**Product:** a small programmable robot car with a front loader bucket, for classrooms and homes

**Who and why**
- Pupils from eight up, who already own a micro:bit controller card and want a first robot that does a job.
- Sold online by an educational brand. Returns come from parcel damage and from cells put in backwards.

**What it must do**
- Drive under light models that hang from a rack 5 mm clear of the floor and are up to 55 mm wide, lift them and carry them at least 15 mm up.
- Carry 30 g, and turn on the spot with it on desks and smooth floors.
- Reach 0.25 m/s on fresh cells.
- Follow a black line on white paper.
- Let the loader come off with a screwdriver, so that the car works alone.

**Fits and limits**
- Card: 51.6 x 42 x 1.6 mm, 80-way edge at 1.27 mm pitch. Its lamps and buttons face forward and stay in reach.
- Supply: 4.5 V from household dry cells, changed without tools. A 10 N pull on a cell loosens nothing, and a reversed cell does no harm.
- Size with the load floor lowered: 160 long, 90 wide, 70 high at most, to suit the box and school trays.
- Mass ready to run: 180 g at most.
- Dry rooms, 5 to 35 °C.
- The boxed product survives a 0.8 m drop on any face.

**Business**
- 20,000 a year.
- Factory cost: US$15 at most, without card and cells.
- The maker assembles educational electronics by hand with powered screwdrivers. The line has no wet glue.

## Design

The brief pulls two ways. The load hangs out in front, and the car must still turn, which needs weight on the driven wheels. So I settle where the weight sits before anything else.

**Getting everything under 70 mm**

I drive two wheels and rest the nose on a support. Four driven wheels would need no nose support, but two more small gear motors at 0.55 A stalled bring the stalled total to 2.95 A with the lift. That is too much for a 2 A battery lead.

The cost aim decides the chassis. A moulded body with a circuit board inside means paying for two structures, so the 1.6 mm FR4 board is the chassis. It is 85 mm long and 81 mm over the wings ahead of the wheels.

The motors are 10 mm high and lie on top of the board. With 43 mm wheels the axle is 21.5 mm up, which puts the board's top at 16.5. Hung below, the motors would lift the board by 11.6 mm, and the card's top from 63.4 to 75 mm, over the limit.

The card stands upright in an edge socket and looks forward. Laid flat, it would take 42 mm of length where the socket takes 7, and with the bucket down the car would grow from about 130 to 165 mm, over the limit.

Three dry cells give 4.5 V. AA cells weigh about 23 g each against 11.5 g for AAA, and would take my 160 g estimate to about 194 g, so I use AAA. Under the board, a 12.3 mm holder on 2 mm tape would clear the floor by only 0.6 mm. I put it above the motors, with its middle 4.5 mm behind the axle, where it loads the tyres.

**The drive**

At 133 rpm a 43 mm wheel runs at π x 43 x 133 / 60 = 299 mm/s. Even if the two tyres carried the whole empty car, a wheel would slip at 0.8 x 0.79 N x 21.5 mm = 13.6 N·mm. The gear motor gives 20 steadily and 90 stalled. Its own bush carries the wheel, whose middle overhangs the gearbox by 7 mm, so no further bearing is needed. I leave out encoders for cost, and the car steers by wheel speed alone.

**One servo for lift and tilt**

A parallel linkage would keep the load level, but it adds links and pivots. I make bucket and arms one rigid piece on one micro servo, so the load tips back toward the rear wall as it rises. The lift axis is 40 mm above the floor and the tooth tips are 61 mm from it. Lowered, the tips are 0.4 mm off the floor by the nominal sizes, and the top of the bucket's floor is about 3 mm up at its rear. The tyres grow a little as they stretch onto their rims, and the nose settles by the play in its support. Together these can use up the 0.4 mm, so the servo's lowest angle is set on each finished car. With the floor tilted 37.5°, the lowest edge is about 22 mm up.

The 30 g load acts 48 mm from the axis and gives 14 N·mm. The bucket adds about 5. The servo holds 55 and stalls at 165, and at stall the arm sees 165 / 24 mm³ = 7 MPa across a screw hole.

An arm on the servo side alone would be cheaper, but in a parcel drop the spline would take every sideways blow to the bucket. A second arm therefore turns on a 5 mm brass bush on the far side. The bucket is 1.5 mm 5052 aluminium and weighs about 15 g. In steel it would weigh some 29 g more, nearly a second payload. The servo plate uses the same sheet. Both are stamped and folded, and the plate is tapped after folding so that servo and pivot share one axis.

The plate stands on two 15 mm brass standoffs. Two screws under the board and one plug release the whole loader. The servo's lead runs in loose coils ahead of the card, and no cable crosses a moving joint.

**Turning with a full bucket**

This is the hard requirement. With 30 g raised, I estimate 1.2 N on the nose and 0.66 N on the tyres. A swivelling castor would roll through turns, but its fork and upright pivot would have to fit in the 14.9 mm under the board, and it costs more. I use a roller on a fixed axis, which rolls straight ahead and slides sideways in a turn.

At a friction of 0.2 it resists with 1.2 x 0.2 x 54 = 13 N·mm. At 0.8 the tyres give 0.66 x 0.8 x 36 = 19 N·mm. The balance is lost at a roller friction of 0.29, so the roller is acetal and the tyres are natural rubber.

Tipping has more room. The empty car holds itself down about the roller with about 0.93 N x 54 mm = 50 N·mm, and the load lifts with 0.29 N x 50 mm = 15.

**Joining without wet glue**

At 20,000 cars a year, moulds suit the wheels, clamps and nose parts. Each wheel hub presses onto the motor's D shaft over two crush ribs, and the tyre stretches over a rib on the rim. The roller is two identical halves, welded ultrasonically, and snaps into a nylon bracket.

Each ABS motor clamp runs on rearward as a deck for the battery holder, which saves a separate tray. Two 26 x 12 mm foam pads hold the holder down. A 10 N pull at the middle of the worst cell gives 0.016 MPa direct and 0.051 MPa from the offset, 0.067 MPa at the pads' edge. At the cell's end the same pull gives about 0.10 MPa.

**Current, and reversed cells**

Without fuses of their own, all three drives stalled would draw about 1.7 A as the cells sag, within the 2 A plugs. The battery's resettable fuse holds 1.1 A and trips by 2.2 A, so a long stall may or may not open it. A held wheel or bucket could then heat its drive enough to burn a child. Each drive therefore has its own resettable fuse on the board, which holds 0.2 A, trips by 0.4 A and has about 1.5 ohms. On cells that sag to 4.1 V, a stalled motor then draws 4.1 / (8.2 + 1.5) = 0.42 A and the servo 4.1 / (6 + 1.5) = 0.55 A. The motor's margin is thin, and spent cells or a wheel set to part speed take it away, so the fuses are to be tested with wheels and bucket held, on fresh and on spent cells, at full and at part speed. Since a fuse may not open there, the board must also sense each drive's current and cut off a stalled one. That circuit isn't in the model yet. The servo's fuse also limits what it can hold from 55 to 165 x 0.2 / 0.75 = 44 N·mm, against the 19 that the full bucket asks. The slide switch is rated 0.3 A, so it only turns on a MOSFET. A second MOSFET blocks a reversed supply. The card is fed through a diode, so a card on USB cannot run the drives. Two infrared sensors hang under the nose with their lenses 7.9 mm up, in a range of 0.2 to 15 mm.

**Assembly and service**

The board is populated first. Motors, clamps and nose follow, then the wheels, the battery holder, the standoffs and the servo plate. The servo is centred before horn and bucket go on. Card and cells come last. Four screws from below free both clamps with the holder still stuck to them, which gives access to the motors.

**Check against the brief**

- Card: fit met, reach missed on the left. The card fits the socket and faces forward, and its right button is free. The left button lies behind the servo with less than 10 mm between them, and the servo hides some lamps from straight ahead. That is the price of the short car. The loader and nose must move forward together on a longer board, within the 160 - 130 = 30 mm left, until a finger reaches the button and the lamps show over the servo, and the servo's coiled lead must run clear of both. Turning and tipping then need new sums.
- Pick-up: met. The bucket's floor is about 3 mm up at its rear against 5, with 64 mm of flat width against 55.
- Carrying height: met, about 22 mm against 15.
- Carrying 30 g: met on estimated masses, for both tipping and servo torque.
- Turning with 30 g: to be tested. It should work on smooth surfaces. Where the roller's friction passes 0.29, the full car only drives straight. The brief asks for turns on desks and smooth floors, so this stays open: if one of them passes 0.29, a ball that rolls every way must replace the fixed roller.
- Speed: met, 0.30 m/s on fresh cells, less about 0.01 for the 0.15 V that a motor's fuse takes at 0.1 A. It falls as they drain.
- Line following: to be tested. The sensor height is in range, but the switching level between black and white is still to be set.
- Loader removal: met, two screws and a plug. The car alone has its weight about 6 mm ahead of the axle by estimated masses, so its nose stays down at rest. Hard starts are to be tested, and slowed by the program if the nose lifts.
- Size: met, about 144 mm at the longest point of the lift, 81 wide and 63.4 high with the bucket down. Fully raised, the bucket reaches about 101 mm.
- Mass: 160 g by estimate, to be weighed.
- Supply: met, three AAA cells in an open holder.
- 10 N cell pull: to be tested on aged tape, at a cell's end.
- Reversed cells: met by the nominal sizes with one cell turned round, to be tested with several makes of cell, the rest to be tested on the first boards. The MOSFET blocks a reversed supply, but in a plain holder one cell of the three turned round would still leave 1.5 V the right way, and the others could charge it until it leaks or bursts. The holder's plus contacts therefore sit 0.5 mm back between ribs 4.2 mm apart. A cell's pip, 3.7 mm wide and 1.2 mm high, reaches them with 1.2 - 0.5 = 0.7 mm to spare. Sideways it has 0.25 mm on each side, but an outer cell can lie 0.45 mm toward the holder's side wall, where its pip catches on a rib. The ribs must therefore stand more than 3.7 + 2 x 0.45 = 4.6 mm apart, and the tests must also show that a cell put in rightly always makes contact. The flat end of a turned cell stops on the ribs and breaks the circuit. This holder may cost more.
- Dry rooms, 5 to 35 °C: to be tested. The drives are unsealed.
- Box drop: to be tested. The second bucket arm serves it.
- US$15: not costed. Parts and labour must be priced before release. The board as chassis, the single servo, the fixed roller and the missing encoders serve it.
- 20,000 a year without wet glue: met in the choice of processes and joints, if the roller is bought ready welded, as the brief names no welder on the line.

The model below still has the short board. I hold its release for that, for the stall cut-off, the holder's ribs and the pricing, and for the tests of turning with 30 g, of the drives' fuses and of turned cells.

design.py (build123d, millimetres) builds the pieces and their assembly, and ends with product, the parts list, where each made piece names the folder of its shop programs. Part 1 of 2:

FILE: design.py
import math

from build123d import *

# Frame: x to the rear with 0 at the axle, -y the robot's left side, z up from the floor.

# ---- Chassis board
BOARD_T = 1.6
BOARD_TOP = 16.5
BOARD_UNDER = BOARD_TOP - BOARD_T
BOARD_FRONT, BOARD_REAR = -60.5, 24.5
BOARD_HALF = 40.5  # over the wings ahead of the wheels
NOSE_HALF = 19.5
WING_FRONT, WING_REAR = -38, -24.5
TAIL_HALF = 29.5  # between the wheels
BOARD_R = 2.5
M3_CLEAR, M2_CLEAR, TAPPING_CLEAR = 3.2, 2.2, 2.4
STANDOFF_X, STANDOFF_Y = -45.5, 27
STANDOFF_AT = [(STANDOFF_X, side * STANDOFF_Y) for side in (-1, 1)]
ACCESSORY_AT = [(19.5, y) for y in (-25, -17, 17, 25)]  # M3 holes in gold rings
PIN_PITCH, PIN, PIN_HOLE = 2.54, 0.64, 1.0  # 0.1 inch header
PIN_GRIP = 0.05
PORT_X, PORT_Y = -30, 36.6  # middle of each 2 x 3 header
PORT_PINS = [(i * PIN_PITCH, j * PIN_PITCH / 2) for i in (-1, 0, 1) for j in (-1, 1)]
LAMP_X, LAMP_Y = -46.5, 20.5  # where a head lamp's leads enter the board
LAMP_PINS = [(0, j * PIN_PITCH / 2) for j in (-1, 1)]
SENSOR_AT = [(-43.4, side * 8.2) for side in (-1, 1)]  # line sensors under the board
SENSOR_BODY, SENSOR_H = (10.2, 5.8, 6.3), 7  # TCRT5000: its lenses stand 7.9 over the floor, in a range of 0.2 to 15
SENSOR_PINS = [(i * 2.75, j * PIN_PITCH / 2) for i in (-1, 1) for j in (-1, 1)]  # anode, cathode, collector, emitter, seen on the lenses
SENSOR_CLIP_Y, SENSOR_CLIP_HOLE = 1.9, 2.5  # TCRT5000 footprint: two clips, and a peg that lets it in one way round
SENSOR_PEG = (4.65, 2.45)
SWITCH_AT = (21.5, -6.5)
SWITCH_PINS, SWITCH_LEGS = (-2, 0, 2), (-4.1, 4.1)
SWITCH_PIN_HOLE, SWITCH_LEG_HOLE = 0.9, 1.5
SWITCH_TRAVEL = 2
INLET_AT = (14.5, 6.5)  # battery socket
INLET_PINS, INLET_HOLE = (-1, 1), 0.75  # JST PH, 2 mm pitch
OUTLET_AT = [(-16.8, side * 10.5) for side in (-1, 1)]  # the motors' sockets, between card and holder
OUTLET_H, OUTLET_PIN_X = 6, 0.55
OUTLET_PINS = [[(x + OUTLET_PIN_X, y + k) for k in INLET_PINS] for x, y in OUTLET_AT]

# ---- Wheels
WHEEL_D, TYRE_W = 43, 8
AXLE_Z = WHEEL_D / 2
WHEEL_Y = 32  # inner face of rim and tyre
RIM_D, RIM_WALL = 37, 1.3
RIM_RIB_H, RIM_RIB_W = 0.8, 2.6  # keeps the tyre on
RIM_MID = TYRE_W / 2
SPOKE_BACK = 4.8  # the spokes' flat backs, where the mould parts
SPOKES, SPOKE_W = 10, 1.9
SPOKE_ROWS = [(2.6, 35, 2.7), (6.4, 29, 2.6), (10.2, 20, 2.4), (14, 10, 2.1), (17.7, -1, 1.8)]  # radius, angle, height
SPOKE_PHASE = 21
CAP_D, CAP_H = 7.6, 3.2
BOSS_D, BOSS_OUT = 6, 2
BORE_DEPTH = 8.5
BORE_PLAY, FLAT_GRIP, CRUSH, CRUSH_R = 0.03, 0.02, 0.1, 0.3  # a side: two ribs are crushed by the shaft, and press it on the bore's flat
TREADS, GROOVE_W, GROOVE_DEPTH, GROOVE_ANGLE = 30, 0.7, 0.6, 28
ZIGZAG_AT, ZIGZAG_HALF = -0.6, 0.6  # the groove that runs round, from the tread's middle
TYRE_SHOULDER, TYRE_STRETCH = 1.2, 0.8
DRAFT = 1

# ---- N20 gear motor; z along the shaft from the gearbox's front
MOTOR_Y = 29
MOTOR_W, MOTOR_H = 12, 10
GEARBOX_L, CAN_L, END_CAP_L = 9, 13.5, 1.5
GEARBOX_PLATE = 0.8
SHAFT_D, SHAFT_FLAT, SHAFT_L = 3, 2.5, 9.3
TERMINAL_X, TERMINAL_Z = 3.5, -26
PIN_A, PIN_B = (2.35, 1.55), (3, -2)  # the two gear pins
# Each shaft from the rotor to the output: centre, wheel teeth, pinion teeth, wheel from, wheel to, pinion to
MOTOR_TRAIN = [((0, 0), 0, 12, -8.1, -8.1, -7.1), (PIN_A, 25, 11, -8.1, -7.1, -5.85), (PIN_B, 32, 14, -6.9, -6, -4.75),
               (PIN_A, 34, 13, -5.8, -4.9, -3.65), (PIN_B, 35, 10, -4.7, -3.8, -0.85), ((0, 0), 38, 0, -2.8, -0.85, -0.85)]
MOTOR_RPM = 133

# ---- Motor clamp; z from the board's top
CLAMP_Y, CLAMP_L = 17.2, 13.6
CLAMP_WALL, CLAMP_H, CLAMP_R = 1.8, 12, 1.5
DECK_REAR = 20.5  # the top runs on as a deck under the rear cell
CLAMP_PLAY = 0.15
CLAMP_GAP = 0.15  # under the feet, so that the screws draw the saddle onto the can
CLAMP_HALF, EAR_H = 13.6, 5.5
CLAMP_SCREW_X, NUT_FLOOR, NUT_POCKET = 10.3, 2.6, 4.2
CLAMP_RIB = (6, 1.1, 0.9)  # drops between the gearbox's plates
CLAMP_SCREW_AT = [(i * CLAMP_SCREW_X, j * CLAMP_Y) for j in (-1, 1) for i in (-1, 1)]
EAR_POCKET, EAR_POCKET_X, EAR_POCKET_Y = (4.2, 1.8), 10, 4.6

# ---- Nose roller and its bracket
# The roller's axis is fixed, so it slides sideways in a turn, and is acetal for that. With 30 g in the bucket it bears 1.2 N, which at a friction of 0.2 holds
# the turn back with 13 N mm; the tyres bear 0.66 N, and at 0.8 give 19 N mm. On a floor that grips the roller, the full bucket is carried straight.
ROLLER_X, ROLLER_D = -54, 12
ROLLER_Z = ROLLER_D / 2
ROLLER_HALF, ROLLER_CROWN, ROLLER_END_D = 11, 1, 4
ROLLER_WALL = 1.3
STUB_D, STUB_END = 2.5, 14
LIP_H, LIP_T, LIP_ARC = 1.5, 1, 80  # the halves' spigots
WELD_STEP, WELD_DEPTH = 0.15, 1  # shear joint on the spigots, 0.3 over the bore's diameter
FORK_Y, FORK_T, FORK_W, FORK_BELOW = 11.3, 2.8, 8.6, 2.4
FORK_SEAT, FORK_THROAT = 2.8, 1.6
FORK_POST, FORK_SLIT = 3, 0.9  # a post bears on the stub, and a slit each side frees the prongs
BRACKET_T = 1.6
NOSE_SCREW_Y, NOSE_BOSS_D, NOSE_BOSS_H, NOSE_PILOT = 9.5, 4.6, 4.8, 1.7  # the bosses clear the seated roller by 0.3, even at the end of its side play
NOSE_SCREW_AT = [(ROLLER_X, side * NOSE_SCREW_Y) for side in (-1, 1)]

# ---- Battery holder and cells (IEC R03)
TAPE, TAPE_X = (26, 12, 2), 7  # 10 N on any cell pulls the pads' edges with 0.07 MPa at most
HOLDER_X, HOLDER_Z = 4.5, BOARD_TOP + CLAMP_H + TAPE[2]
HOLDER_W, HOLDER_L, HOLDER_H = 36, 53, 12.3
HOLDER_END, HOLDER_SIDE, HOLDER_FLOOR = 1.8, 1, 2
EYELET_RECESS_D, EYELET_RECESS = 5.4, 0.6
LINK_HOLE_D, LINK_HOLE_RISE = 1.4, 1.6  # in the end walls, between the eyelets
CELL_D, CELL_L, CELL_PITCH = 10.3, 44.3, 11.4
CELL_Z = HOLDER_FLOOR + CELL_D / 2
CELL_PLUS = HOLDER_L / 2 - HOLDER_END - 0.9  # where a cell's pip meets its rivet
PIP_GAP, PIP_RIB_W = 4.2, 2  # two ribs beside each plus rivet let only a pip through
PIP_STOP = CELL_PLUS - 0.5  # where they stop the flat end of a turned cell
CELLS = [(-CELL_PITCH, 1), (0, -1), (CELL_PITCH, 1)]  # x, and the way its plus end points along y

# ---- micro:bit card and its 80-way edge socket; z from the card's lower edge
CARD_X, CARD_Z = -25.1, 20.6
CARD_W, CARD_H, CARD_T = 51.6, 42, 1.6
MATRIX_PITCH, MATRIX_Z = 4, 20.4
BUTTON_Y, BUTTON_Z = 20.3, 20.9
USB_LEGS = [(3.6, 40.2, 1.2), (2.4, 37.7, 0.7)]  # soldered through the card, in pairs: y, z, diameter
EDGE_PITCH, EDGE_WAYS = 1.27, 40
WAY_Y = {way: ((EDGE_WAYS + 1) / 2 - way) * EDGE_PITCH for way in range(1, EDGE_WAYS + 1)}  # counted from button A's side
RING_WAYS, RING_Z, RING_D = (2, 10, 19, 28, 36), 6.6, 4  # each ringed pad spans four ways from here
RING_Y = [WAY_Y[way] - 1.5 * EDGE_PITCH for way in RING_WAYS]
SOCKET_W, SOCKET_L, SOCKET_H = 7, 56.6, 10.2
SOCKET_TAIL = 4.9

# ---- Loader; plate and bucket have their origin on the lift axis
SHEET_T = BEND_R = 1.5
BEND_OUT = BEND_R + SHEET_T
STANDOFF_L, STANDOFF_AF = 15, 5
PLATE_TOP = -7
PLATE_UNDER = PLATE_TOP - SHEET_T
LIFT_X, LIFT_Z = -56.5, BOARD_TOP + STANDOFF_L - PLATE_UNDER
PLATE_FRONT, PLATE_REAR = -5.6, 14.5
LUG_FRONT, LUG_END = 7.5, -31.5
PIVOT_Y = 31.7  # inner face of the pivot ear
PIVOT_R, PIVOT_REAR, PIVOT_CORNER = 6.5, 7.7, 2.7
FLANGE_Y = -15.8  # where the servo's flanges bear on the tabs
TAB_SPANS = [(-11.9, -6.3), (16.9, 22.5)]
TAB_TOP, WING_Y = 6, -8.5
PLATE_SLOTS = [(-2.7, 6.5, 24.5), (-2.7, 11, 14.7), (-2.7, 11, 4.9), (-2.7, 11, -4.9)]  # from, to, y
MOUNT_SLOT_L, MOUNT_SLOT_Y = 5, 26.3
SLOT_W = 3
CORNER_R = 1

BUCKET_TILT = 37.5
BUCKET_HALF = 35
FLOOR_Z, LIP_X, HEEL_X = -37.5, -44, -19
CHEEK_TIP, CHEEK_NOTCH, KNEE_X = 4, (-26, -13.5), -24.3
ARM_W, ARM_ANGLE, ARM_PITCH, ARM_TAIL = 10, 17, 7, 10.8
HORN_SCREW_HOLE = 4.8
BUSH_D, BUSH_BORE, BUSH_L, PIVOT_HOLE = 5, 3.1, 2.5, 5.2  # the right arm's pivot
BACK_X, BACK_HALF, BACK_TOP = -18.5, 28.5, -12.5  # the back wall's outer face
SLOT_PITCH = 7.5
FLOOR_SLOTS, FLOOR_SLOT_X, FLOOR_SLOT_L = 8, -32, 16.6
BACK_SLOTS, BACK_SLOT_Z, BACK_SLOT_L = 7, -24, 16.4
TEETH, TOOTH_PITCH, TOOTH_L, TOOTH_BASE, TOOTH_TIP = 5, 11, 4, 5.6, 2
RELIEF_X = -22.3
BUCKET_RANGE = [-40, 90]

HORN_D, HORN_T, HORN_L, HORN_HUB_D = 19.5, 2.2, 4.6, 8
HORN_SOCKET, HORN_BORE, HORN_CHAMFER, HORN_MOUTH = 3.1, 2.7, 0.3, 5.2
HORN_THREAD = 3.2  # length of its four M3 threads
HORN_FACE = BUCKET_HALF - SHEET_T
SPLINE_TEETH, SPLINE_D, SPLINE_ROOT_D, SPLINE_PLAY = 20, 4.8, 4.3, 0.04

# ---- Micro servo; z along the output from the flanges' underside, the motor at -x
SERVO_L, SERVO_W, SERVO_WALL = 22.8, 12.2, 0.8
SERVO_MID = -5.3
SERVO_BOTTOM, SERVO_SEAM, SERVO_TOP, SERVO_BOSS_TOP, SERVO_NECK_TOP = -15.9, -11.3, 6.8, 10.8, 12.6
FLANGE_L, FLANGE_T, FLANGE_PITCH, FLANGE_SLIT = 32.3, 2.5, 27.8, 1
FLANGE_HOLES = [SERVO_MID + side * FLANGE_PITCH / 2 for side in (1, -1)]
SERVO_PIN, SERVO_MOTOR = (-6, 0), (-11.3, 0)
SERVO_TRAIN = [(SERVO_MOTOR, 0, 10, 0.9, 0.9, 2), (SERVO_PIN, 47, 10, 0.9, 2, 3.7), ((0, 0), 38, 8, 2.3, 3.4, 5.9),
               (SERVO_PIN, 32, 7, 3.8, 5.3, 9.8), ((0, 0), 23, 0, 6.2, 9.8, 9.8)]  # tooth counts
SERVO_SCREWS = [(SERVO_MID + side * 10.1, -side * 4.8) for side in (1, -1)]
SPLINE_TOP = HORN_FACE + FLANGE_Y - HORN_L + HORN_SOCKET
LEAD_EXIT = (-1, -14)  # y and z in the case's front end
WIRE_D = 1.15
PLUG_H = 14
BAR_H = 2.5
# The coiled lead: each trough and crown in turn
COIL = [(-54, 11, 38), (-53.5, 14, 50), (-45.5, 12.5, 39.5), (-42.5, 11, 51), (-40.5, 5.5, 43), (-39.5, -0.5, 54), (-43, -8.5, 47.5),
        (-41.5, -12.5, 56.5), (-43.5, -17.5, 47.5), (-41, -21.5, 55.5), (-43, -25.5, 44), (-39.5, -28, 52.5), (-38, -31.5, 39.5)]
COIL_R = 4.6

UP = (Align.CENTER, Align.CENTER, Align.MIN)
DOWN = (Align.CENTER, Align.CENTER, Align.MAX)


def polar(radius, angle):
    return radius * math.cos(math.radians(angle)), radius * math.sin(math.radians(angle))


def along_arm(length, across=0):
    """A point of the bucket's side, measured along the arm from the lift axis, rearward positive."""
    (x, z), (dx, dz) = polar(length, ARM_ANGLE), polar(across, ARM_ANGLE + 90)
    return x + dx, z + dz


def rounded_outline(corners):
    """A face through corners (x, y, radius)."""
    with BuildSketch(mode=Mode.PRIVATE) as outline:
        with BuildLine():
            Polyline(*[corner[:2] for corner in corners], close=True)
        make_face()
        for x, y, radius in corners:
            if radius:
                fillet(outline.vertices().sort_by_distance((x, y, 0))[0], radius)
    return outline.sketch


def bend_section(centre, toward):
    """A quarter ring of the sheet about centre, in the quadrant toward (+-1, +-1)."""
    with BuildSketch(mode=Mode.PRIVATE) as section:
        with Locations(centre):
            Circle(BEND_OUT)
            Circle(BEND_R, mode=Mode.SUBTRACT)
            Rectangle(BEND_OUT, BEND_OUT, align=[Align.MIN if way > 0 else Align.MAX for way in toward], mode=Mode.INTERSECT)
    return section.sketch


# ======================================================== Loader

def floor_outline():
    """The flat of the bucket's floor between its three bends, with teeth, reliefs and slots."""
    side, back = BUCKET_HALF - BEND_OUT, BACK_X - BEND_OUT
    corners = [(LIP_X, side, 0), (LIP_X, -side, 0)]
    for k in range(TEETH):
        y = (k - (TEETH - 1) / 2) * TOOTH_PITCH
        corners[1:1] = [(LIP_X, y + TOOTH_BASE / 2, 0.8), (LIP_X - TOOTH_L, y + TOOTH_TIP / 2, 1.2),
                        (LIP_X - TOOTH_L, y - TOOTH_TIP / 2, 1.2), (LIP_X, y - TOOTH_BASE / 2, 0.8)]
    relief = [(HEEL_X, side, 0), (HEEL_X, BACK_HALF + SHEET_T, 0.75), (RELIEF_X, BACK_HALF + SHEET_T, 0.7), (RELIEF_X, BACK_HALF, 0.7), (back, BACK_HALF, 0)]
    corners += [(x, -y, r) for x, y, r in relief] + relief[::-1]
    with BuildSketch(mode=Mode.PRIVATE) as floor:
        add(rounded_outline(corners))
        with Locations((FLOOR_SLOT_X, 0)), GridLocations(0, SLOT_PITCH, 1, FLOOR_SLOTS):
            SlotOverall(FLOOR_SLOT_L, SLOT_W, mode=Mode.SUBTRACT)
    return floor.sketch


def cheek_outline(driven):
    """A cheek with its cranked arm in x and z. The driven arm runs on over the horn."""
    root, half, slope = FLOOR_Z + BEND_OUT, ARM_W / 2, math.tan(math.radians(ARM_ANGLE))
    rise = half / math.cos(math.radians(ARM_ANGLE))
    tail, tail_r = (ARM_TAIL, 4) if driven else (half, half - 0.1)
    with BuildSketch(mode=Mode.PRIVATE) as cheek:
        add(rounded_outline([(LIP_X, root, 0), (HEEL_X, root, 0), (HEEL_X, HEEL_X * slope - rise, 1.5), (*along_arm(tail, -half), tail_r),
                             (*along_arm(tail, half), tail_r), (KNEE_X, KNEE_X * slope + rise, CORNER_R), (*CHEEK_NOTCH, CORNER_R),
                             (LIP_X, FLOOR_Z + CHEEK_TIP, CORNER_R)]))
        with Locations(*[along_arm(k * ARM_PITCH) for k in ((-3, -2, -1, 1) if driven else (-3, -2, -1))]):
            Circle(M3_CLEAR / 2, mode=Mode.SUBTRACT)
        Circle((HORN_SCREW_HOLE if driven else PIVOT_HOLE) / 2, mode=Mode.SUBTRACT)
    return cheek.sketch


def back_outline():
    """The bucket's back wall in y and z."""
    root = FLOOR_Z + BEND_OUT
    with BuildSketch(mode=Mode.PRIVATE) as back:
        add(rounded_outline([(-BACK_HALF, root, 0), (BACK_HALF, root, 0), (BACK_HALF, BACK_TOP, CORNER_R), (-BACK_HALF, BACK_TOP, CORNER_R)]))
        with Locations((0, BACK_SLOT_Z)), GridLocations(SLOT_PITCH, 0, BACK_SLOTS, 1):
            SlotOverall(BACK_SLOT_L, SLOT_W, rotation=90, mode=Mode.SUBTRACT)
    return back.sketch


def make_bucket():
    root = FLOOR_Z + BEND_OUT
    with BuildPart() as bucket:
        extrude(Plane.XY.offset(FLOOR_Z) * floor_outline(), SHEET_T, dir=(0, 0, 1))
        for side in (-1, 1):
            extrude(Plane.YZ.offset(LIP_X) * bend_section((side * (BUCKET_HALF - BEND_OUT), root), (side, -1)), HEEL_X - LIP_X, dir=(1, 0, 0))
            extrude(Plane.XZ.offset(-side * BUCKET_HALF) * cheek_outline(side < 0), SHEET_T, dir=(0, -side, 0))
        extrude(Plane.XZ * bend_section((BACK_X - BEND_OUT, root), (1, -1)), BACK_HALF, both=True)
        extrude(Plane.YZ.offset(BACK_X) * back_outline(), SHEET_T, dir=(-1, 0, 0))
    return bucket.part


def plate_outline():
    """The flat of the servo plate between its bends."""
    ear, tabs = PIVOT_Y - BEND_R, FLANGE_Y + BEND_OUT
    front, rear = TAB_SPANS[0][0], TAB_SPANS[1][1]
    with BuildSketch(mode=Mode.PRIVATE) as plate:
        add(rounded_outline([(front, tabs, 0), (LUG_FRONT, tabs, CORNER_R), (LUG_FRONT, LUG_END, 2.5), (PLATE_REAR, LUG_END, 2.5), (PLATE_REAR, tabs, CORNER_R),
                             (rear, tabs, 0), (rear, WING_Y, CORNER_R), (PLATE_REAR, WING_Y, CORNER_R), (PLATE_REAR, ear, 2), (-PIVOT_R, ear, 0),
                             (-PIVOT_R, ear - 1, CORNER_R), (PLATE_FRONT, ear - 2, CORNER_R), (PLATE_FRONT, WING_Y, CORNER_R), (front, WING_Y, CORNER_R)]))
        for start, end, y in PLATE_SLOTS:
            with Locations(((start + end) / 2, y)):
                SlotOverall(end - start, SLOT_W, mode=Mode.SUBTRACT)
        with Locations(*[(STANDOFF_X - LIFT_X, side * MOUNT_SLOT_Y) for side in (-1, 1)]):
            SlotOverall(MOUNT_SLOT_L, M3_CLEAR, rotation=90, mode=Mode.SUBTRACT)
    return plate.sketch


def ear_outline():
    """The pivot ear in x and z: round about the lift axis, and falling on a tangent to its rear corner."""
    root = PLATE_TOP + BEND_R
    touch = polar(PIVOT_R, math.degrees(math.atan2(PIVOT_CORNER, PIVOT_REAR) + math.acos(PIVOT_R / math.hypot(PIVOT_REAR, PIVOT_CORNER))))
    with BuildSketch(mode=Mode.PRIVATE) as ear:
        with BuildLine():
            Polyline((-PIVOT_R, 0), (-PIVOT_R, root), (PIVOT_REAR, root), (PIVOT_REAR, PIVOT_CORNER), touch)
            ThreePointArc(touch, (0, PIVOT_R), (-PIVOT_R, 0))
        make_face()
        fillet(ear.vertices().sort_by_distance((PIVOT_REAR, PIVOT_CORNER, 0))[0], CORNER_R)
    return ear.sketch


def tab_outline(start, end):
    root = PLATE_TOP + BEND_R
    return rounded_outline([(start, root, 0), (end, root, 0), (end, TAB_TOP, CORNER_R), (start, TAB_TOP, CORNER_R)])


def make_servo_plate():
    root = PLATE_TOP + BEND_R
    with BuildPart() as plate:
        extrude(Plane.XY.offset(PLATE_UNDER) * plate_outline(), SHEET_T, dir=(0, 0, 1))
        extrude(Plane.YZ.offset(-PIVOT_R) * bend_section((PIVOT_Y - BEND_R, root), (1, -1)), PIVOT_R + PIVOT_REAR, dir=(1, 0, 0))
        extrude(Plane.XZ.offset(-PIVOT_Y) * ear_outline(), SHEET_T, dir=(0, 1, 0))
        for start, end in TAB_SPANS:
            extrude(Plane.YZ.offset(start) * bend_section((FLANGE_Y + BEND_OUT, root), (-1, -1)), end - start, dir=(1, 0, 0))
            extrude(Plane.XZ.offset(-FLANGE_Y) * tab_outline(start, end), SHEET_T, dir=(0, 1, 0))
        with Locations(Plane.XZ.offset(-PIVOT_Y)):
            Hole(3 / 2, 2 * SHEET_T)  # M3 for the pivot screw, three pitches deep
        with Locations(Plane.XZ.offset(-FLANGE_Y)), Locations(*[(-x, 0) for x in FLANGE_HOLES]):
            Hole(2.5 / 2, 2 * SHEET_T)  # M2.5 for the servo's flanges, three pitches deep
    return plate.part


def spline_points(play=0):
    """Micro servo spline, 4.8 mm with 20 teeth."""
    return [polar((d + play) / 2, (k + f) * 360 / SPLINE_TEETH) for k in range(SPLINE_TEETH)
            for d, f in ((SPLINE_ROOT_D, -0.42), (SPLINE_D, -0.1), (SPLINE_D, 0.1), (SPLINE_ROOT_D, 0.42))]


def make_horn():
    """The face that takes the arm lies on z = 0. The back rises as a cone, which gives the arm's screws a diameter of thread"""
    rim = HORN_D / 2
    with BuildPart() as horn:
        with BuildSketch(Plane.XZ):
            Polygon((0, 0), (rim - HORN_CHAMFER, 0), (rim, HORN_CHAMFER), (rim, HORN_T), (HORN_HUB_D / 2, HORN_L), (0, HORN_L), align=None)
        revolve(axis=Axis.Z)
        Hole(HORN_BORE / 2)
        with BuildSketch(Plane.XY.offset(HORN_L)):
            Polygon(*spline_points(SPLINE_PLAY), align=None)
        extrude(amount=-HORN_SOCKET, mode=Mode.SUBTRACT)
        with Locations((0, 0, HORN_L)):
            Cone(HORN_MOUTH / 2 - 1, HORN_MOUTH / 2, 1, align=DOWN, mode=Mode.SUBTRACT)  # lead-in
        with PolarLocations(ARM_PITCH, 4):
            Hole(3 / 2)  # M3
    return horn.part


def make_standoff():
    with BuildPart() as standoff:
        with BuildSketch():
            RegularPolygon(STANDOFF_AF / 2, 6, major_radius=False, rotation=30)
        extrude(amount=STANDOFF_L)
        with BuildSketch(Plane.XZ):
            Polygon((0, 0), (2.5, 0), (3, 0.4), (3, STANDOFF_L - 0.4), (2.5, STANDOFF_L), (0, STANDOFF_L), align=None)
        revolve(axis=Axis.Z, mode=Mode.INTERSECT)
        Hole(3 / 2)
    return standoff.part


def cross_screw(d, length, head_d, head_h, flange_d=0):
    """A pan head screw with a cross recess, and a pressed-on washer if flange_d is given."""
    with BuildPart() as screw:
        Cylinder(head_d / 2, head_h, align=UP)
        fillet(screw.edges().sort_by(Axis.Z)[-1], 0.6 * head_h)
        if flange_d:
            Cylinder(flange_d / 2, 0.7, align=UP)
        Cylinder(d / 2, length, align=DOWN)
        chamfer(screw.edges().sort_by(Axis.Z)[0], 0.12 * d)
        for plane in (Plane.XZ, Plane.YZ):
            with BuildSketch(plane):
                Polygon((-0.55 * d, head_h), (-0.15 * d, 0.3 * head_h), (0.15 * d, 0.3 * head_h), (0.55 * d, head_h), align=None)
            extrude(amount=0.12 * d, both=True, mode=Mode.SUBTRACT)
    return screw.part


def make_washer_head_screw():
    return cross_screw(3, 5, 5.3, 2.5, 7)


def make_pivot_bush():
    """The right arm turns on it. The pivot screw draws it tight against the ear, and runs right through the ear with full thread."""
    with BuildPart() as bush:
        Cylinder(BUSH_D / 2, BUSH_L, align=UP)
        chamfer(bush.edges().filter_by(GeomType.CIRCLE), 0.15)
        Hole(BUSH_BORE / 2)
    return bush.part


def make_servo_screw():
    return cross_screw(2.5, 5, 4.3, 1.7)


def make_clamp_screw():
    return cross_screw(2, 6, 4, 1.6)


def make_nose_screw():
    return cross_screw(2.2, 6.5, 4.2, 1.8)


def make_clamp_nut():
    with BuildPart() as nut:
        with BuildSketch():
            RegularPolygon(2, 6, major_radius=False, rotation=30)
            Circle(1, mode=Mode.SUBTRACT)
        extrude(amount=1.6)
    return nut.part


# ======================================================== Spur gears of the bought drives

def gear_points(teeth, module, angle):
    """A spur gear with a tooth at angle; it has backlash, and its flanks are chords of the involute"""
    pitch = teeth * module / 2
    flank = [(pitch - 1.2 * module, min(0.85, 0.35 + teeth / 50) * module), (pitch, 0.66 * module), (pitch + 0.85 * module, 0.24 * module)]
    tooth = [(r, -w) for r, w in flank] + flank[::-1]
    return [polar(r, angle + k * 360 / teeth + math.degrees(w / r)) for k in range(teeth) for r, w in tooth]


def mesh(train, k):
    """Module of the mesh between the pinion of shaft k and the next wheel, and the direction from one to the other."""
    (ax, ay), (bx, by) = train[k][0], train[k + 1][0]
    return 2 * math.hypot(bx - ax, by - ay) / (train[k][2] + train[k + 1][1]), math.degrees(math.atan2(by - ay, bx - ax))


def gear_cluster(train, k, bore=0):
    """Wheel and pinion of shaft k, in the drive's own coordinates."""
    centre, wheel, pinion, low, middle, high = train[k]
    with BuildPart(mode=Mode.PRIVATE) as cluster:
        if wheel:
            module, way = mesh(train, k - 1)
            with BuildSketch(Plane.XY.offset(low)), Locations(centre):
                Polygon(*gear_points(wheel, module, way + 180 + 180 / wheel), align=None)
            extrude(amount=middle - low)
        if pinion:
            with BuildSketch(Plane.XY.offset(middle)), Locations(centre):
                Polygon(*gear_points(pinion, *mesh(train, k)), align=None)
            extrude(amount=high - middle)
        if bore:
            with Locations(centre):
                Hole(bore / 2, 30)
    return cluster.part


def rotor(train, d, low, high, shaft_end):
    """A three-pole armature with its commutator, shaft and pinion."""
    with BuildPart() as armature:
        add(gear_cluster(train, 0))
        with BuildSketch(Plane.XY.offset(low)), Locations(train[0][0]):
            Circle(d / 2)
            with PolarLocations(d / 2, 3):
                Circle(d / 5, mode=Mode.SUBTRACT)
        extrude(amount=high - low)
        with Locations((*train[0][0], low)):
            Cylinder(1.1, 1.6, align=DOWN)
        with Locations((*train[0][0], shaft_end)):
            Cylinder(0.5, train[0][3] - shaft_end, align=UP)
    return armature.part


def flatted_circle(d, across):
    with BuildSketch(mode=Mode.PRIVATE) as section:
        Circle(d / 2)
        Rectangle(d, across, mode=Mode.INTERSECT)
    return section.sketch


# ======================================================== Micro servo (bought)

def servo_shell(low, high):
    with BuildPart(mode=Mode.PRIVATE) as shell:
        with BuildSketch(Plane.XY.offset(low)), Locations((SERVO_MID, 0)):
            RectangleRounded(SERVO_L, SERVO_W, 0.7)
        extrude(amount=high - low)
        chamfer(shell.edges().group_by(Axis.Z)[0] + shell.edges().group_by(Axis.Z)[-1], 0.2)
    return shell.part


def servo_room(low, high):
    with BuildPart(mode=Mode.PRIVATE) as room:
        with BuildSketch(Plane.XY.offset(low)):
            with Locations((SERVO_MID, 0)):
                Rectangle(SERVO_L - 2 * SERVO_WALL, SERVO_W - 2 * SERVO_WALL)
            with Locations(*SERVO_SCREWS):
                Circle(1.1, mode=Mode.SUBTRACT)
        extrude(amount=high - low)
    return room.part


def make_servo_top_case():
    with BuildPart() as case:
        add(servo_shell(0, SERVO_TOP))
        with BuildSketch():
            with Locations((SERVO_MID, 0)):
                RectangleRounded(FLANGE_L, SERVO_W, 0.7)
            with Locations(*[(x, 0) for x in FLANGE_HOLES]):
                Circle(1.3, mode=Mode.SUBTRACT)
            with Locations((SERVO_MID, 0)), GridLocations(FLANGE_L, 0, 2, 1):
                Rectangle(FLANGE_L - FLANGE_PITCH, FLANGE_SLIT, mode=Mode.SUBTRACT)
        extrude(amount=FLANGE_T)
        with BuildSketch(Plane.XY.offset(SERVO_TOP)):
            Circle(5.8)
            with Locations(SERVO_PIN):
                Circle(2.8)
        extrude(amount=SERVO_BOSS_TOP - SERVO_TOP)
        with Locations((0, 0, SERVO_BOSS_TOP)):
            Cylinder(4.2, SERVO_NECK_TOP - SERVO_BOSS_TOP, align=UP)
        add(servo_room(0, SERVO_TOP - SERVO_WALL), mode=Mode.SUBTRACT)
        with BuildSketch():
            Circle(5.15)
            with Locations(SERVO_PIN):
                Circle(2)
        extrude(amount=SERVO_BOSS_TOP - 0.9, mode=Mode.SUBTRACT)
        Hole(SPLINE_D / 2 + 0.03)
        with Locations((*SERVO_PIN, 0)):
            Cylinder(0.5, SERVO_BOSS_TOP - 0.4, align=UP, mode=Mode.SUBTRACT)
        with Locations(*SERVO_SCREWS):
            Cylinder(0.5, 4, align=UP, mode=Mode.SUBTRACT)
    return case.part


def make_servo_middle_case():
    with BuildPart() as case:
        add(servo_shell(SERVO_SEAM, 0))
        add(servo_room(SERVO_SEAM, -SERVO_WALL), mode=Mode.SUBTRACT)
        with Locations(SERVO_PIN):
            Cylinder(1.2, 0.8, align=UP)
            Hole(0.5, 0.5)
            Cylinder(0.5, 0.8, align=UP, mode=Mode.SUBTRACT)
        with Locations((0, 0), SERVO_MOTOR):
            Hole(1.5)
        with Locations(*SERVO_SCREWS):
            Hole(0.5)
    return case.part


def make_servo_bottom_case():
    with BuildPart() as case:
        add(servo_shell(SERVO_BOTTOM, SERVO_SEAM))
        add(servo_room(SERVO_BOTTOM + SERVO_WALL, SERVO_SEAM), mode=Mode.SUBTRACT)
        with Locations(*[(x, y, SERVO_BOTTOM) for x, y in SERVO_SCREWS]):
            Box(2.8, 2.8, 1.2, align=UP, mode=Mode.SUBTRACT)
            Hole(0.5)
        with Locations((SERVO_MID + SERVO_L / 2, *LEAD_EXIT)):
            Box(3, 3 * WIRE_D + 0.6, WIRE_D + 0.6, mode=Mode.SUBTRACT)
    return case.part


def make_servo_steelwork():
    """The gear pin and the two long case screws."""
    with BuildPart() as steel:
        with Locations((*SERVO_PIN, -0.5)):
            Cylinder(0.5, SERVO_BOSS_TOP + 0.1, align=UP)
        with Locations(*[(x, y, SERVO_BOTTOM + 1.2) for x, y in SERVO_SCREWS]):
            Cylinder(0.5, 18, align=UP)
            Cylinder(1.1, 0.9, align=DOWN)
    return steel.part


def make_servo_motor():
    with BuildPart() as can:
        extrude(Location((*SERVO_MOTOR, -SERVO_WALL), (0, 0, 90)) * flatted_circle(10, 8), -11.5)
        with Locations((*SERVO_MOTOR, -SERVO_WALL)):
            Cylinder(1.5, SERVO_WALL, align=UP)
            Hole(0.53, 11.2)
            Cylinder(0.53, SERVO_WALL, align=UP, mode=Mode.SUBTRACT)
        with Locations((*SERVO_MOTOR, -1.5)):
            Cylinder(3.3, 9.6, align=DOWN, mode=Mode.SUBTRACT)
    return can.part


def make_servo_rotor():
    return rotor(SERVO_TRAIN, 6.2, -9.2, -2.2, -11.9)


def make_servo_potentiometer():
    with BuildPart() as potentiometer:
        with Locations((-0.4, 0, -SERVO_WALL)):
            Box(9.6, 9.6, 4.2, align=DOWN)
        chamfer(potentiometer.edges().filter_by(Axis.Z), 1.6)
        with Locations((0, 0, -SERVO_WALL)):
            Cylinder(1.5, 3, align=UP)
        with Locations((0, 0, -4)):
            Cylinder(0.68, 7, align=UP, mode=Mode.SUBTRACT)
        with Locations((-4, 0, -5)), GridLocations(0, 2, 1, 3):
            Box(0.3, 0.8, 7.3, align=DOWN)
    return potentiometer.part


def make_servo_board():
    with BuildPart() as board:
        with Locations((-5.8, 0, -12.3)):
            Box(16.6, 8.6, 0.8, align=DOWN)
        with Locations((-0.8, 0, -12.3)):
            Box(4, 5, 1.4, align=UP)  # control chip with its bridge
    return board.part


def make_servo_gear(k):
    return gear_cluster(SERVO_TRAIN, k, 1.06 if SERVO_TRAIN[k][0] == SERVO_PIN else 1.36)


def make_servo_output():
    """Output gear with its bush journal and spline, on the potentiometer's shaft, without its stop lug"""
    with BuildPart() as output:
        add(gear_cluster(SERVO_TRAIN, 4))
        with Locations((0, 0, -3.9)):
            Cylinder(0.65, 11, align=UP)
        with Locations((0, 0, SERVO_TRAIN[4][4])):
            Cylinder(SPLINE_D / 2, SERVO_NECK_TOP - SERVO_TRAIN[4][4], align=UP)
        with BuildSketch(Plane.XY.offset(SERVO_NECK_TOP)):
            Polygon(*spline_points(), align=None, rotation=ARM_ANGLE - BUCKET_TILT)
        extrude(amount=SPLINE_TOP - SERVO_NECK_TOP)
        with Locations((0, 0, SPLINE_TOP)):
            Hole(2.5 / 2, 4.5)  # M2.5
    return output.part


def make_servo_plug():
    """Three-way socket housing, 2.54 mm pitch."""
    with BuildPart() as plug:
        Box(3 * PIN_PITCH + 0.2, PIN_PITCH, PLUG_H, align=UP)
        with GridLocations(PIN_PITCH, 0, 3, 1):
            Box(PIN - PIN_GRIP, PIN - PIN_GRIP, 6.5, align=UP, mode=Mode.SUBTRACT)
            with Locations((0, 0, PLUG_H)):
                Box(1.8, 1.8, 4, align=DOWN, mode=Mode.SUBTRACT)
            with Locations((0, -PIN_PITCH / 2, 4.5)):
                Box(1.5, 0.8, 2.4, mode=Mode.SUBTRACT)  # latch windows
    return plug.part


# ======================================================== N20 gear motor (bought)

def make_gearbox():
    with BuildPart() as cage:
        for z in (0, GEARBOX_PLATE - GEARBOX_L):
            with BuildSketch(Plane.XY.offset(z)):
                RectangleRounded(MOTOR_W, MOTOR_H, 0.4)
            extrude(amount=-GEARBOX_PLATE)
        with BuildSketch(Plane.XY.offset(-2.9)):
            RectangleRounded(MOTOR_W, MOTOR_H, 0.4)
            with Locations(PIN_B):
                Circle(1.1, mode=Mode.SUBTRACT)
        extrude(amount=-0.7)
        with Locations((5, 4), (-5, -4)):
            Cylinder(0.7, GEARBOX_L, align=DOWN)  # spacer posts
        with Locations((*PIN_A, -GEARBOX_L)):
            Cylinder(0.3, 6, align=UP)
        with Locations((*PIN_B, -GEARBOX_L)):
            Cylinder(0.3, GEARBOX_L, align=UP)
            Cylinder(0.6, 2.05, align=UP)
        Cylinder(3.9 / 2, 0.6, align=UP)  # output bush
        Cylinder(SHAFT_D / 2 + 0.03, 2, mode=Mode.SUBTRACT)
        Hole(0.53)
        with GridLocations(9, 0, 2, 1):
            Hole(1.6 / 2, GEARBOX_PLATE)  # M1.6, unused
    return cage.part


def make_motor_can():
    with BuildPart() as can:
        extrude(Plane.XY.offset(-GEARBOX_L) * flatted_circle(MOTOR_W, MOTOR_H), -CAN_L)
        with Locations((0, 0, -GEARBOX_L - 0.7)):
            Cylinder(4.2, CAN_L, align=DOWN, mode=Mode.SUBTRACT)  # bore of the two magnets
        Hole(0.53)
    return can.part


def make_motor_end_cap():
    back = -GEARBOX_L - CAN_L
    with BuildPart() as cap:
        extrude(Plane.XY.offset(back) * flatted_circle(MOTOR_W, MOTOR_H), -END_CAP_L)
        with Locations((0, 0, back - END_CAP_L)):
            Cylinder(2.5, 1, align=DOWN)
        with Locations((0, 0, back)):
            Hole(0.53, 2)
        with Locations((0, 0, TERMINAL_Z)), GridLocations(2 * TERMINAL_X, 0, 2, 1):
            Box(0.3, 1.5, 2, align=UP)
    return cap.part


def make_motor_rotor():
    return rotor(MOTOR_TRAIN, 8, -20.5, -10.5, -24.4)


def make_motor_gear(k):
    return gear_cluster(MOTOR_TRAIN, k, 0.66)


def make_motor_shaft():
    with BuildPart() as shaft:
        add(gear_cluster(MOTOR_TRAIN, 5))
        with Locations((0, 0, -3.6)):
            Cylinder(0.5, 1, align=UP)
        with Locations((0, 0, -1)):
            Cylinder(SHAFT_D / 2, SHAFT_L + 1, align=UP)
        chamfer(shaft.edges().sort_by(Axis.Z)[-1], 0.3)
        with Locations((0, SHAFT_FLAT, 0.8)):
            Box(SHAFT_D, SHAFT_D, SHAFT_L, align=UP, mode=Mode.SUBTRACT)
    return shaft.part


def clamp_body():
    """The motor clamp's drafted outside, before anything is cored out."""
    with BuildPart(mode=Mode.PRIVATE) as body:
        back, slope = MOTOR_W / 2 + CLAMP_WALL, math.tan(math.radians(DRAFT))
        side = [(CLAMP_H * slope - back, CLAMP_H, CLAMP_R), (EAR_H * slope - back, EAR_H, 0.4), (-CLAMP_HALF - 1, EAR_H, 0), (-CLAMP_HALF - 1, 0, 0),
                (DECK_REAR + 1, 0, 0), (DECK_REAR + 1, CLAMP_H, 0)]
        with BuildSketch(), Locations(((DECK_REAR - CLAMP_HALF) / 2, 0)):
            RectangleRounded(DECK_REAR + CLAMP_HALF, CLAMP_L, 1.2)
        extrude(amount=CLAMP_H + 1, taper=DRAFT)
        extrude(Plane.XZ * rounded_outline(side), CLAMP_L, both=True, mode=Mode.INTERSECT)
    return body.part


def make_motor_clamp():
    """Lies over the left motor, whose gearbox is at -y. The saddle on the can and the rib hold the gearbox's rear plate between them.

    Its top carries the battery holder. The holder and both clamps come off as one when the four screws are undone from below.
    """
    half, plate = MOTOR_W / 2 + CLAMP_PLAY, CLAMP_Y - MOTOR_Y + GEARBOX_L
    foot = half + MOTOR_H * math.tan(math.radians(DRAFT / 2))
    deck = CLAMP_H - CLAMP_WALL
    with BuildPart() as clamp:
        add(clamp_body())
        below_deck = [(CLAMP_HALF, 0, 0), (DECK_REAR + 1, 0, 0), (DECK_REAR + 1, deck, 0), (CLAMP_HALF + deck * math.tan(math.radians(DRAFT)), deck, 0.9)]
        extrude(Plane.XZ * rounded_outline(below_deck), CLAMP_L, both=True, mode=Mode.SUBTRACT)
        with BuildSketch(Plane.XZ.offset(-plate - CLAMP_PLAY)):
            Polygon((-foot, 0), (foot, 0), (half, MOTOR_H), (-half, MOTOR_H), align=None)
        extrude(amount=CLAMP_L, mode=Mode.SUBTRACT)
        with BuildSketch(Plane.XZ.offset(-plate - CLAMP_PLAY)):
            Polygon((-foot, 0), (foot, 0), (half + 0.02, MOTOR_H - 2.9), (half - 2.4, MOTOR_H), (2.4 - half, MOTOR_H), (-half - 0.02, MOTOR_H - 2.9), align=None)
        extrude(amount=-CLAMP_L, mode=Mode.SUBTRACT)
        with Locations((0, plate - GEARBOX_PLATE - CLAMP_PLAY - CLAMP_RIB[1] / 2, MOTOR_H)):
            Box(*CLAMP_RIB, align=DOWN)
        with BuildSketch(Plane.XY.offset(NUT_FLOOR)), GridLocations(2 * CLAMP_SCREW_X, 0, 2, 1):
            RegularPolygon(NUT_POCKET / 2, 6, major_radius=False, rotation=30)
        extrude(amount=CLAMP_H, taper=-DRAFT, mode=Mode.SUBTRACT)
        with GridLocations(2 * CLAMP_SCREW_X, 0, 2, 1):
            Hole(M2_CLEAR / 2)
        for x, top in ((-EAR_POCKET_X, EAR_H), (EAR_POCKET_X, CLAMP_H)):
            with BuildSketch(), Locations((x, -EAR_POCKET_Y), (x, EAR_POCKET_Y)):
                RectangleRounded(*EAR_POCKET, 0.5)
            extrude(amount=top - CLAMP_WALL, taper=DRAFT, mode=Mode.SUBTRACT)
        split(bisect_by=Plane.XY.offset(CLAMP_GAP))
    return clamp.part


def make_right_motor_clamp():
    left = make_motor_clamp()
    with BuildPart() as clamp:
        mirror(left, Plane.XZ)
    return clamp.part


# ======================================================== Wheels and nose roller

def spoke():
    """One swept spoke: flat on the mould's parting, round on top, falling toward the rim."""
    path = Edge.make_spline([Vector(*polar(r, SPOKE_PHASE + angle), SPOKE_BACK) for r, angle, _ in SPOKE_ROWS])
    with BuildPart(mode=Mode.PRIVATE) as arm:
        for r, angle, height in SPOKE_ROWS:
            at = Vector(*polar(r, SPOKE_PHASE + angle), SPOKE_BACK)
            way = path.tangent_at(at)
            half, top = SPOKE_W / 2, SPOKE_W / 2 - 0.1
            with BuildSketch(Plane(at, x_dir=Vector(0, 0, 1).cross(way), z_dir=way)):
                with BuildLine():
                    Polyline((-top, height - top), (-half, 0), (half, 0), (top, height - top))
                    ThreePointArc((top, height - top), (0, height - 0.05), (-top, height - top))
                make_face()
        loft()
    return arm.part


def make_wheel_hub():
    """z along the axle, outward, from the rim's inner face."""
    outer, inner, slope = RIM_D / 2, RIM_D / 2 - RIM_WALL, math.tan(math.radians(DRAFT))
    low, high, crest = RIM_MID - RIM_RIB_W / 2, RIM_MID + RIM_RIB_W / 2, outer + RIM_RIB_H
    back, front = SPOKE_BACK * slope, (TYRE_W - SPOKE_BACK) * slope
    with BuildPart() as hub:
        with BuildSketch(Plane.XZ) as rim:
            Polygon((inner, SPOKE_BACK), (inner + back, 0), (outer - back, 0), (outer, low), (crest - 0.1, low), (crest, SPOKE_BACK), (crest - 0.1, high),
                    (outer, high), (outer - front, TYRE_W), (inner + front, TYRE_W), align=None)
            fillet(rim.vertices().group_by(Axis.Y)[-1], 0.4)
        revolve(axis=Axis.Z)
        with BuildSketch(Plane.XZ) as centre:
            top = (CAP_D / 2 - 0.2, SPOKE_BACK + CAP_H)
            Polygon((0, top[1]), (0, -BOSS_OUT), (BOSS_D / 2 - 0.15, -BOSS_OUT), (BOSS_D / 2, SPOKE_BACK), (CAP_D / 2, SPOKE_BACK), top, align=None)
            fillet(centre.vertices().sort_by_distance((*top, 0))[0], 1.2)
        revolve(axis=Axis.Z)
        blade = spoke()
        with PolarLocations(0, SPOKES):
            add(blade)
        with BuildSketch(Plane.XY.offset(-BOSS_OUT)):  # N20 D shaft, 3 mm with a flat at 2.5
            Circle(SHAFT_D / 2 + BORE_PLAY)
            with Locations((0, SHAFT_FLAT - FLAT_GRIP)):
                Rectangle(SHAFT_D, SHAFT_D, mode=Mode.SUBTRACT)
            with Locations(*[polar(SHAFT_D / 2 - CRUSH + CRUSH_R, angle) for angle in (225, 315)]):
                Circle(CRUSH_R, mode=Mode.SUBTRACT)
        extrude(amount=BORE_DEPTH, mode=Mode.SUBTRACT)
        with Locations((0, 0, -BOSS_OUT)):
            Cone(SHAFT_D / 2 + 0.4, SHAFT_D / 2 - 0.8, 1.2, align=UP, mode=Mode.SUBTRACT)  # lead-in
    return hub.part


def make_tyre():
    """Herringbone tread: the grooves of each half run from the shoulder to the corners of a zigzag groove that runs round."""
    outer, inner = WHEEL_D / 2, (RIM_D - TYRE_STRETCH) / 2
    seat = inner + RIM_RIB_H
    with BuildPart() as tyre:
        with BuildSketch(Plane.XZ) as section:
            Polygon((inner, 0), (outer, 0), (outer, TYRE_W), (inner, TYRE_W), (inner, RIM_MID + RIM_RIB_W / 2), (seat, RIM_MID + RIM_RIB_W / 2),
                    (seat, RIM_MID - RIM_RIB_W / 2), (inner, RIM_MID - RIM_RIB_W / 2), align=None)
            fillet(section.vertices().group_by(Axis.X)[-1], TYRE_SHOULDER)
            chamfer([v for v in section.vertices().group_by(Axis.X)[0] if abs(v.Y - RIM_MID) > RIM_RIB_W], 0.6)  # lead-in
        revolve(axis=Axis.Z)
        root = Plane((outer - GROOVE_DEPTH, 0, RIM_MID + ZIGZAG_AT), x_dir=(0, 0, 1), z_dir=(1, 0, 0))
        step, reach = math.pi * WHEEL_D / TREADS / 2, RIM_MID + 1
        with BuildPart(mode=Mode.PRIVATE) as slant:
            with BuildSketch(root), Locations(Rot(0, 0, GROOVE_ANGLE)), Locations((reach / 2 + ZIGZAG_HALF, -0.3)):
                Rectangle(reach, GROOVE_W)
            extrude(amount=2 * GROOVE_DEPTH)
        with BuildPart(mode=Mode.PRIVATE) as link:
            with BuildSketch(root):
                SlotCenterToCenter(math.hypot(step, 2 * ZIGZAG_HALF), GROOVE_W + 0.1, rotation=math.degrees(math.atan2(step, 2 * ZIGZAG_HALF)))
            extrude(amount=2 * GROOVE_DEPTH)
        grooves = [slant.part, Pos(-0.05, 0, 0) * Rot(0, 0, 90 / TREADS) * link.part]
        mirrored = [Rot(0, 0, 180 / TREADS) * mirror(groove, Plane.XY.offset(RIM_MID + ZIGZAG_AT), mode=Mode.PRIVATE) for groove in grooves]
        for groove in grooves + mirrored:
            with PolarLocations(0, TREADS):
                add(groove, mode=Mode.SUBTRACT)
    return tyre.part

def make_roller_half():
    """Half of the spindle-shaped nose roller, from its equator on z = 0. Two spigots enter the other half, a quarter turn round.

    The step on each spigot is the shear joint, which melts into the other half's bore. The ultrasonic horn is a cup that bears on the cone, 2 from the seam.
    """
    outer, inner = ROLLER_D / 2, ROLLER_D / 2 - ROLLER_WALL
    with BuildPart() as half:
        with BuildSketch(Plane.XZ) as section:
            Polygon((inner, 0), (outer, 0), (outer - 0.03, ROLLER_CROWN), (ROLLER_END_D / 2, ROLLER_HALF), (STUB_D / 2, ROLLER_HALF), (STUB_D / 2, STUB_END - 0.3),
                    (STUB_D / 2 - 0.3, STUB_END), (0, STUB_END), (0, ROLLER_HALF - 1.6), (ROLLER_END_D / 2 - 0.8, ROLLER_HALF - 1.6), (inner - 0.03, LIP_H), align=None)
            fillet(section.vertices().sort_by_distance((STUB_D / 2, ROLLER_HALF, 0))[0], 0.3)
            fillet(section.vertices().sort_by_distance((ROLLER_END_D / 2 - 0.8, ROLLER_HALF - 1.6, 0))[0], 0.6)
        revolve(axis=Axis.Z)
        with BuildSketch(Plane.XZ):
            Polygon((inner - LIP_T, -LIP_H), (inner - 0.3, -LIP_H), (inner - 0.05, 0.25 - LIP_H), (inner - 0.05, -WELD_DEPTH - 0.1), (inner + WELD_STEP, -WELD_DEPTH),
                    (inner + WELD_STEP, 0), (inner + 0.3, 0), (inner + 0.3, LIP_H), (inner - LIP_T - 0.2, 4.5), align=None)
        lip = revolve(axis=Axis.Z, revolution_arc=LIP_ARC, mode=Mode.PRIVATE)
        with PolarLocations(0, 2):
            add(lip)
    return half.part


def fork_window():
    """What is open through a fork, about the roller's axis: the seat, and a slit each side of the post."""
    top, slit = BOARD_UNDER - BRACKET_T - ROLLER_Z, (FORK_POST + FORK_SLIT) / 2
    with BuildSketch(mode=Mode.PRIVATE) as window:
        Circle(FORK_SEAT / 2)
        with Locations((0, FORK_SLIT / 2)):
            SlotCenterToCenter(2 * slit, FORK_SLIT)
        with Locations((0, top / 2)), GridLocations(2 * slit, 0, 2, 1):
            SlotOverall(top - 0.2, FORK_SLIT, rotation=90)
    return window.sketch


def make_nose_bracket():
    """Seats under the board with z = 0. Each stub of the roller snaps up between two prongs, with about 15 N, and runs under a post."""
    axle = ROLLER_Z - BOARD_UNDER
    tip, lean = axle - FORK_BELOW, 0.2
    with BuildPart() as bracket:
        with BuildSketch():
            RectangleRounded(FORK_W + 1.4, 2 * (FORK_Y + FORK_T) + 1.4, 1.5)
        extrude(amount=-BRACKET_T, taper=DRAFT)
        with BuildPart(mode=Mode.PRIVATE) as fork:
            with BuildSketch(Plane.XZ) as side:
                Polygon((-FORK_W / 2, 0), (lean - FORK_W / 2, tip), (FORK_W / 2 - lean, tip), (FORK_W / 2, 0), align=None)
                with Locations((0, axle)):
                    add(fork_window(), mode=Mode.SUBTRACT)
                    Rectangle(FORK_THROAT, FORK_BELOW, align=(Align.CENTER, Align.MAX), mode=Mode.SUBTRACT)
                tips = side.vertices().group_by(Axis.Y)[0].sort_by(Axis.X)
                fillet([tips[0], tips[-1]], 2)
                fillet(side.vertices().group_by(Axis.Y)[0].sort_by_distance((0, tip, 0))[:2], 0.9)  # lead-in
            extrude(amount=FORK_T, both=True)
            with BuildSketch(Plane.YZ):
                Polygon((-FORK_T / 2, 0), (0.12 - FORK_T / 2, tip), (FORK_T / 2 - 0.12, tip), (FORK_T / 2, 0), align=None)
            extrude(amount=FORK_W, both=True, mode=Mode.INTERSECT)
        with GridLocations(0, 2 * FORK_Y + FORK_T, 1, 2):
            add(fork.part)
        with GridLocations(0, 2 * NOSE_SCREW_Y, 1, 2):
            Cone(NOSE_BOSS_D / 2 - 0.1, NOSE_BOSS_D / 2, NOSE_BOSS_H, align=DOWN)
            Hole(NOSE_PILOT / 2)
            Cone(NOSE_PILOT / 2, NOSE_PILOT / 2 + 0.3, 0.5, align=DOWN, mode=Mode.SUBTRACT)  # lead-in
    return bracket.part


# ======================================================== Chassis board and what is soldered to it

def board_corners():
    side = [(BOARD_FRONT, NOSE_HALF, 4), (WING_FRONT, BOARD_HALF, 4), (WING_REAR, BOARD_HALF, BOARD_R), (WING_REAR, TAIL_HALF, 1), (BOARD_REAR, TAIL_HALF, BOARD_R)]
    return [(x, -y, r) for x, y, r in side] + side[::-1]


def board_holes():
    """Diameter and places of each kind of hole that a screw or a separate piece enters."""
    return [(M3_CLEAR, STANDOFF_AT + ACCESSORY_AT), (M2_CLEAR, CLAMP_SCREW_AT), (TAPPING_CLEAR, NOSE_SCREW_AT),
            (PIN_HOLE, [(PORT_X + x, side * PORT_Y + y) for side in (-1, 1) for x, y in PORT_PINS]),
            (PIN_HOLE, [(LAMP_X + x, side * LAMP_Y + y) for side in (-1, 1) for x, y in LAMP_PINS]),
            (PIN_HOLE, [(x - dx, y + dy) for x, y in SENSOR_AT for dx, dy in [*SENSOR_PINS, SENSOR_PEG]]),  # the sensors hang turned over about y
            (SENSOR_CLIP_HOLE, [(x, y + side * SENSOR_CLIP_Y) for x, y in SENSOR_AT for side in (-1, 1)]),
            (SWITCH_PIN_HOLE, [(SWITCH_AT[0], SWITCH_AT[1] + y) for y in SWITCH_PINS]),
            (SWITCH_LEG_HOLE, [(SWITCH_AT[0], SWITCH_AT[1] + y) for y in SWITCH_LEGS]),
            (INLET_HOLE, [(INLET_AT[0], INLET_AT[1] + y) for y in INLET_PINS] + OUTLET_PINS[0] + OUTLET_PINS[1])]


def make_chassis_board():
    with BuildPart() as board:
        extrude(rounded_outline(board_corners()), BOARD_T, dir=(0, 0, 1))
        for d, places in board_holes():
            with Locations(*places):
                Hole(d / 2)
    return board.part


def make_card_socket():
    with BuildPart() as socket:
        Box(SOCKET_W, SOCKET_L, SOCKET_H, align=UP)
        chamfer(socket.edges().filter_by(Axis.Z), 0.4)
        floor, half = CARD_Z - BOARD_TOP, CARD_T / 2 + 0.15
        with BuildSketch(Plane.XZ):  # micro:bit edge, 51.6 x 1.6, with a lead-in
            Polygon((-half, floor), (half, floor), (half, SOCKET_H - 0.8), (half + 0.8, SOCKET_H), (-half - 0.8, SOCKET_H), (-half, SOCKET_H - 0.8), align=None)
        extrude(amount=CARD_W / 2 + 0.1, both=True, mode=Mode.SUBTRACT)
    return socket.part


def make_socket_contacts():
    """Two rows of 40: the solder tails outside and the tips that press on the card, without the leaves that join them"""
    with BuildPart() as contacts:
        with GridLocations(SOCKET_TAIL + SOCKET_W / 2, EDGE_PITCH, 2, EDGE_WAYS):
            Box(SOCKET_TAIL - SOCKET_W / 2, 0.5, 0.3, align=UP)
        with Locations((0, 0, CARD_Z - BOARD_TOP + 2.5)), GridLocations(CARD_T + 0.13, EDGE_PITCH, 2, EDGE_WAYS):
            Box(0.17, 0.5, 2)
    return contacts.part


def make_header_base():
    with BuildPart() as base:
        with BuildSketch():
            RectangleRounded(PIN_PITCH, 2 * PIN_PITCH, 0.5)
            with GridLocations(0, PIN_PITCH, 1, 2):
                Rectangle(PIN - PIN_GRIP, PIN - PIN_GRIP, mode=Mode.SUBTRACT)
        extrude(amount=BAR_H)
    return base.part


def make_header_pins():
    with BuildPart() as pins:
        with Locations(*[(x, y, -3) for x, y in PORT_PINS]):
            Box(PIN, PIN, 11.5, align=UP)
    return pins.part


def make_head_lamp():
    """A 5 mm LED that lies on the board and looks forward; its leads are bent down at the origin."""
    height, flange = 2.9, -2.4
    with BuildPart() as lamp:
        with BuildSketch(Plane.XY.offset(height)):
            with BuildLine():
                Polyline((flange - 8.6, 0), (flange, 0), (flange, 2.9), (flange - 1, 2.9), (flange - 1, 2.5), (flange - 6.1, 2.5))
                RadiusArc((flange - 6.1, 2.5), (flange - 8.6, 0), -2.5)
            make_face()
        revolve(axis=Axis((0, 0, height), (1, 0, 0)))
        with Locations(*[(x, y, height + 0.25) for x, y in LAMP_PINS]):
            Box(0.5, 0.5, height + 3, align=DOWN)
            Box(-flange, 0.5, 0.5, align=(Align.MAX, Align.CENTER, Align.MAX))
    return lamp.part


def make_line_sensor():
    """Reflective sensor, each in its own well."""
    with BuildPart() as sensor:
        Box(*SENSOR_BODY, align=UP)
        chamfer(sensor.edges().filter_by(Axis.Z).group_by(Axis.X)[0], 1.6)
        with BuildSketch(), GridLocations(4.4, 0, 2, 1):
            Circle(1.45)
        extrude(amount=SENSOR_H)
        fillet(sensor.edges().group_by(Axis.Z)[-1], 0.6)
        with Locations(*SENSOR_PINS):
            Box(0.5, 0.4, 3.5, align=DOWN)
        with GridLocations(0, 2 * SENSOR_CLIP_Y, 1, 2):
            Box(1.2, 1.8, 2.5, align=DOWN)  # mounting clips, without their barbs
        with Locations(SENSOR_PEG):
            Cylinder(0.4, 1, align=DOWN)
    return sensor.part


def make_switch_body():
    """Right-angle slide switch, 8.6 x 4.4; the lever looks along +x and slides along y."""
    with BuildPart() as body:
        Box(4.5, 8.6, 4.4, align=UP)
        with Locations((2.25, 0, 2.2)):
            Box(2, 2.2 + SWITCH_TRAVEL, 1.7, mode=Mode.SUBTRACT)
        with Locations(*[(0, y) for y in SWITCH_PINS]):
            Box(0.4, 0.6, 3, align=DOWN)
        with Locations(*[(0, y) for y in SWITCH_LEGS]):
            Box(1.1, 0.3, 3, align=DOWN)
    return body.part


def make_switch_lever():
    with BuildPart() as lever:
        with Locations((2.8, -SWITCH_TRAVEL / 2, 2.2)):
            Box(3, 2, 1.5)
    return lever.part


def make_battery_socket():
    """JST PH side-entry header, open toward +x."""
    with BuildPart() as socket:
        with Locations((2.45, 0)):
            Box(7.6, 5.9, 4.8, align=UP)
        with Locations((3.75, 0, 0.6)):
            Box(5, 4.7, 3.6, align=UP, mode=Mode.SUBTRACT)
            Box(5, 1.2, 4.2, align=UP, mode=Mode.SUBTRACT)  # keyway
        with Locations(*[(0, y) for y in INLET_PINS]):
            Box(0.5, 0.5, 3, align=DOWN)
    return socket.part


def make_motor_socket():
    """JST PH top-entry header."""
    with BuildPart() as socket:
        Box(4.5, 5.9, OUTLET_H, align=UP)
        with Locations((0, 0, OUTLET_H)):
            Box(3.6, 4.7, 5, align=DOWN, mode=Mode.SUBTRACT)
            with Locations((-2, 0)):
                Box(1, 1.2, 5, align=DOWN, mode=Mode.SUBTRACT)  # keyway
        with Locations(*[(OUTLET_PIN_X, y) for y in INLET_PINS]):
            Box(0.5, 0.5, 3, align=DOWN)
    return socket.part


def make_lead_plug():
    """JST PH plug, as it lies in the side-entry header."""
    with BuildPart() as plug:
        with Locations((3.75, 0, 0.6)):
            Box(5, 4.75, 3.6, align=UP)
            Box(5, 1.1, 4.1, align=UP)  # key
        with Locations((7.15, 0, 0.2)):
            Box(1.8, 5.8, 4.4, align=UP)
        with Locations(*[(8.05, y, 2.4) for y in INLET_PINS]):
            Box(6, 1.4, 1.6, mode=Mode.SUBTRACT)
    return plug.part
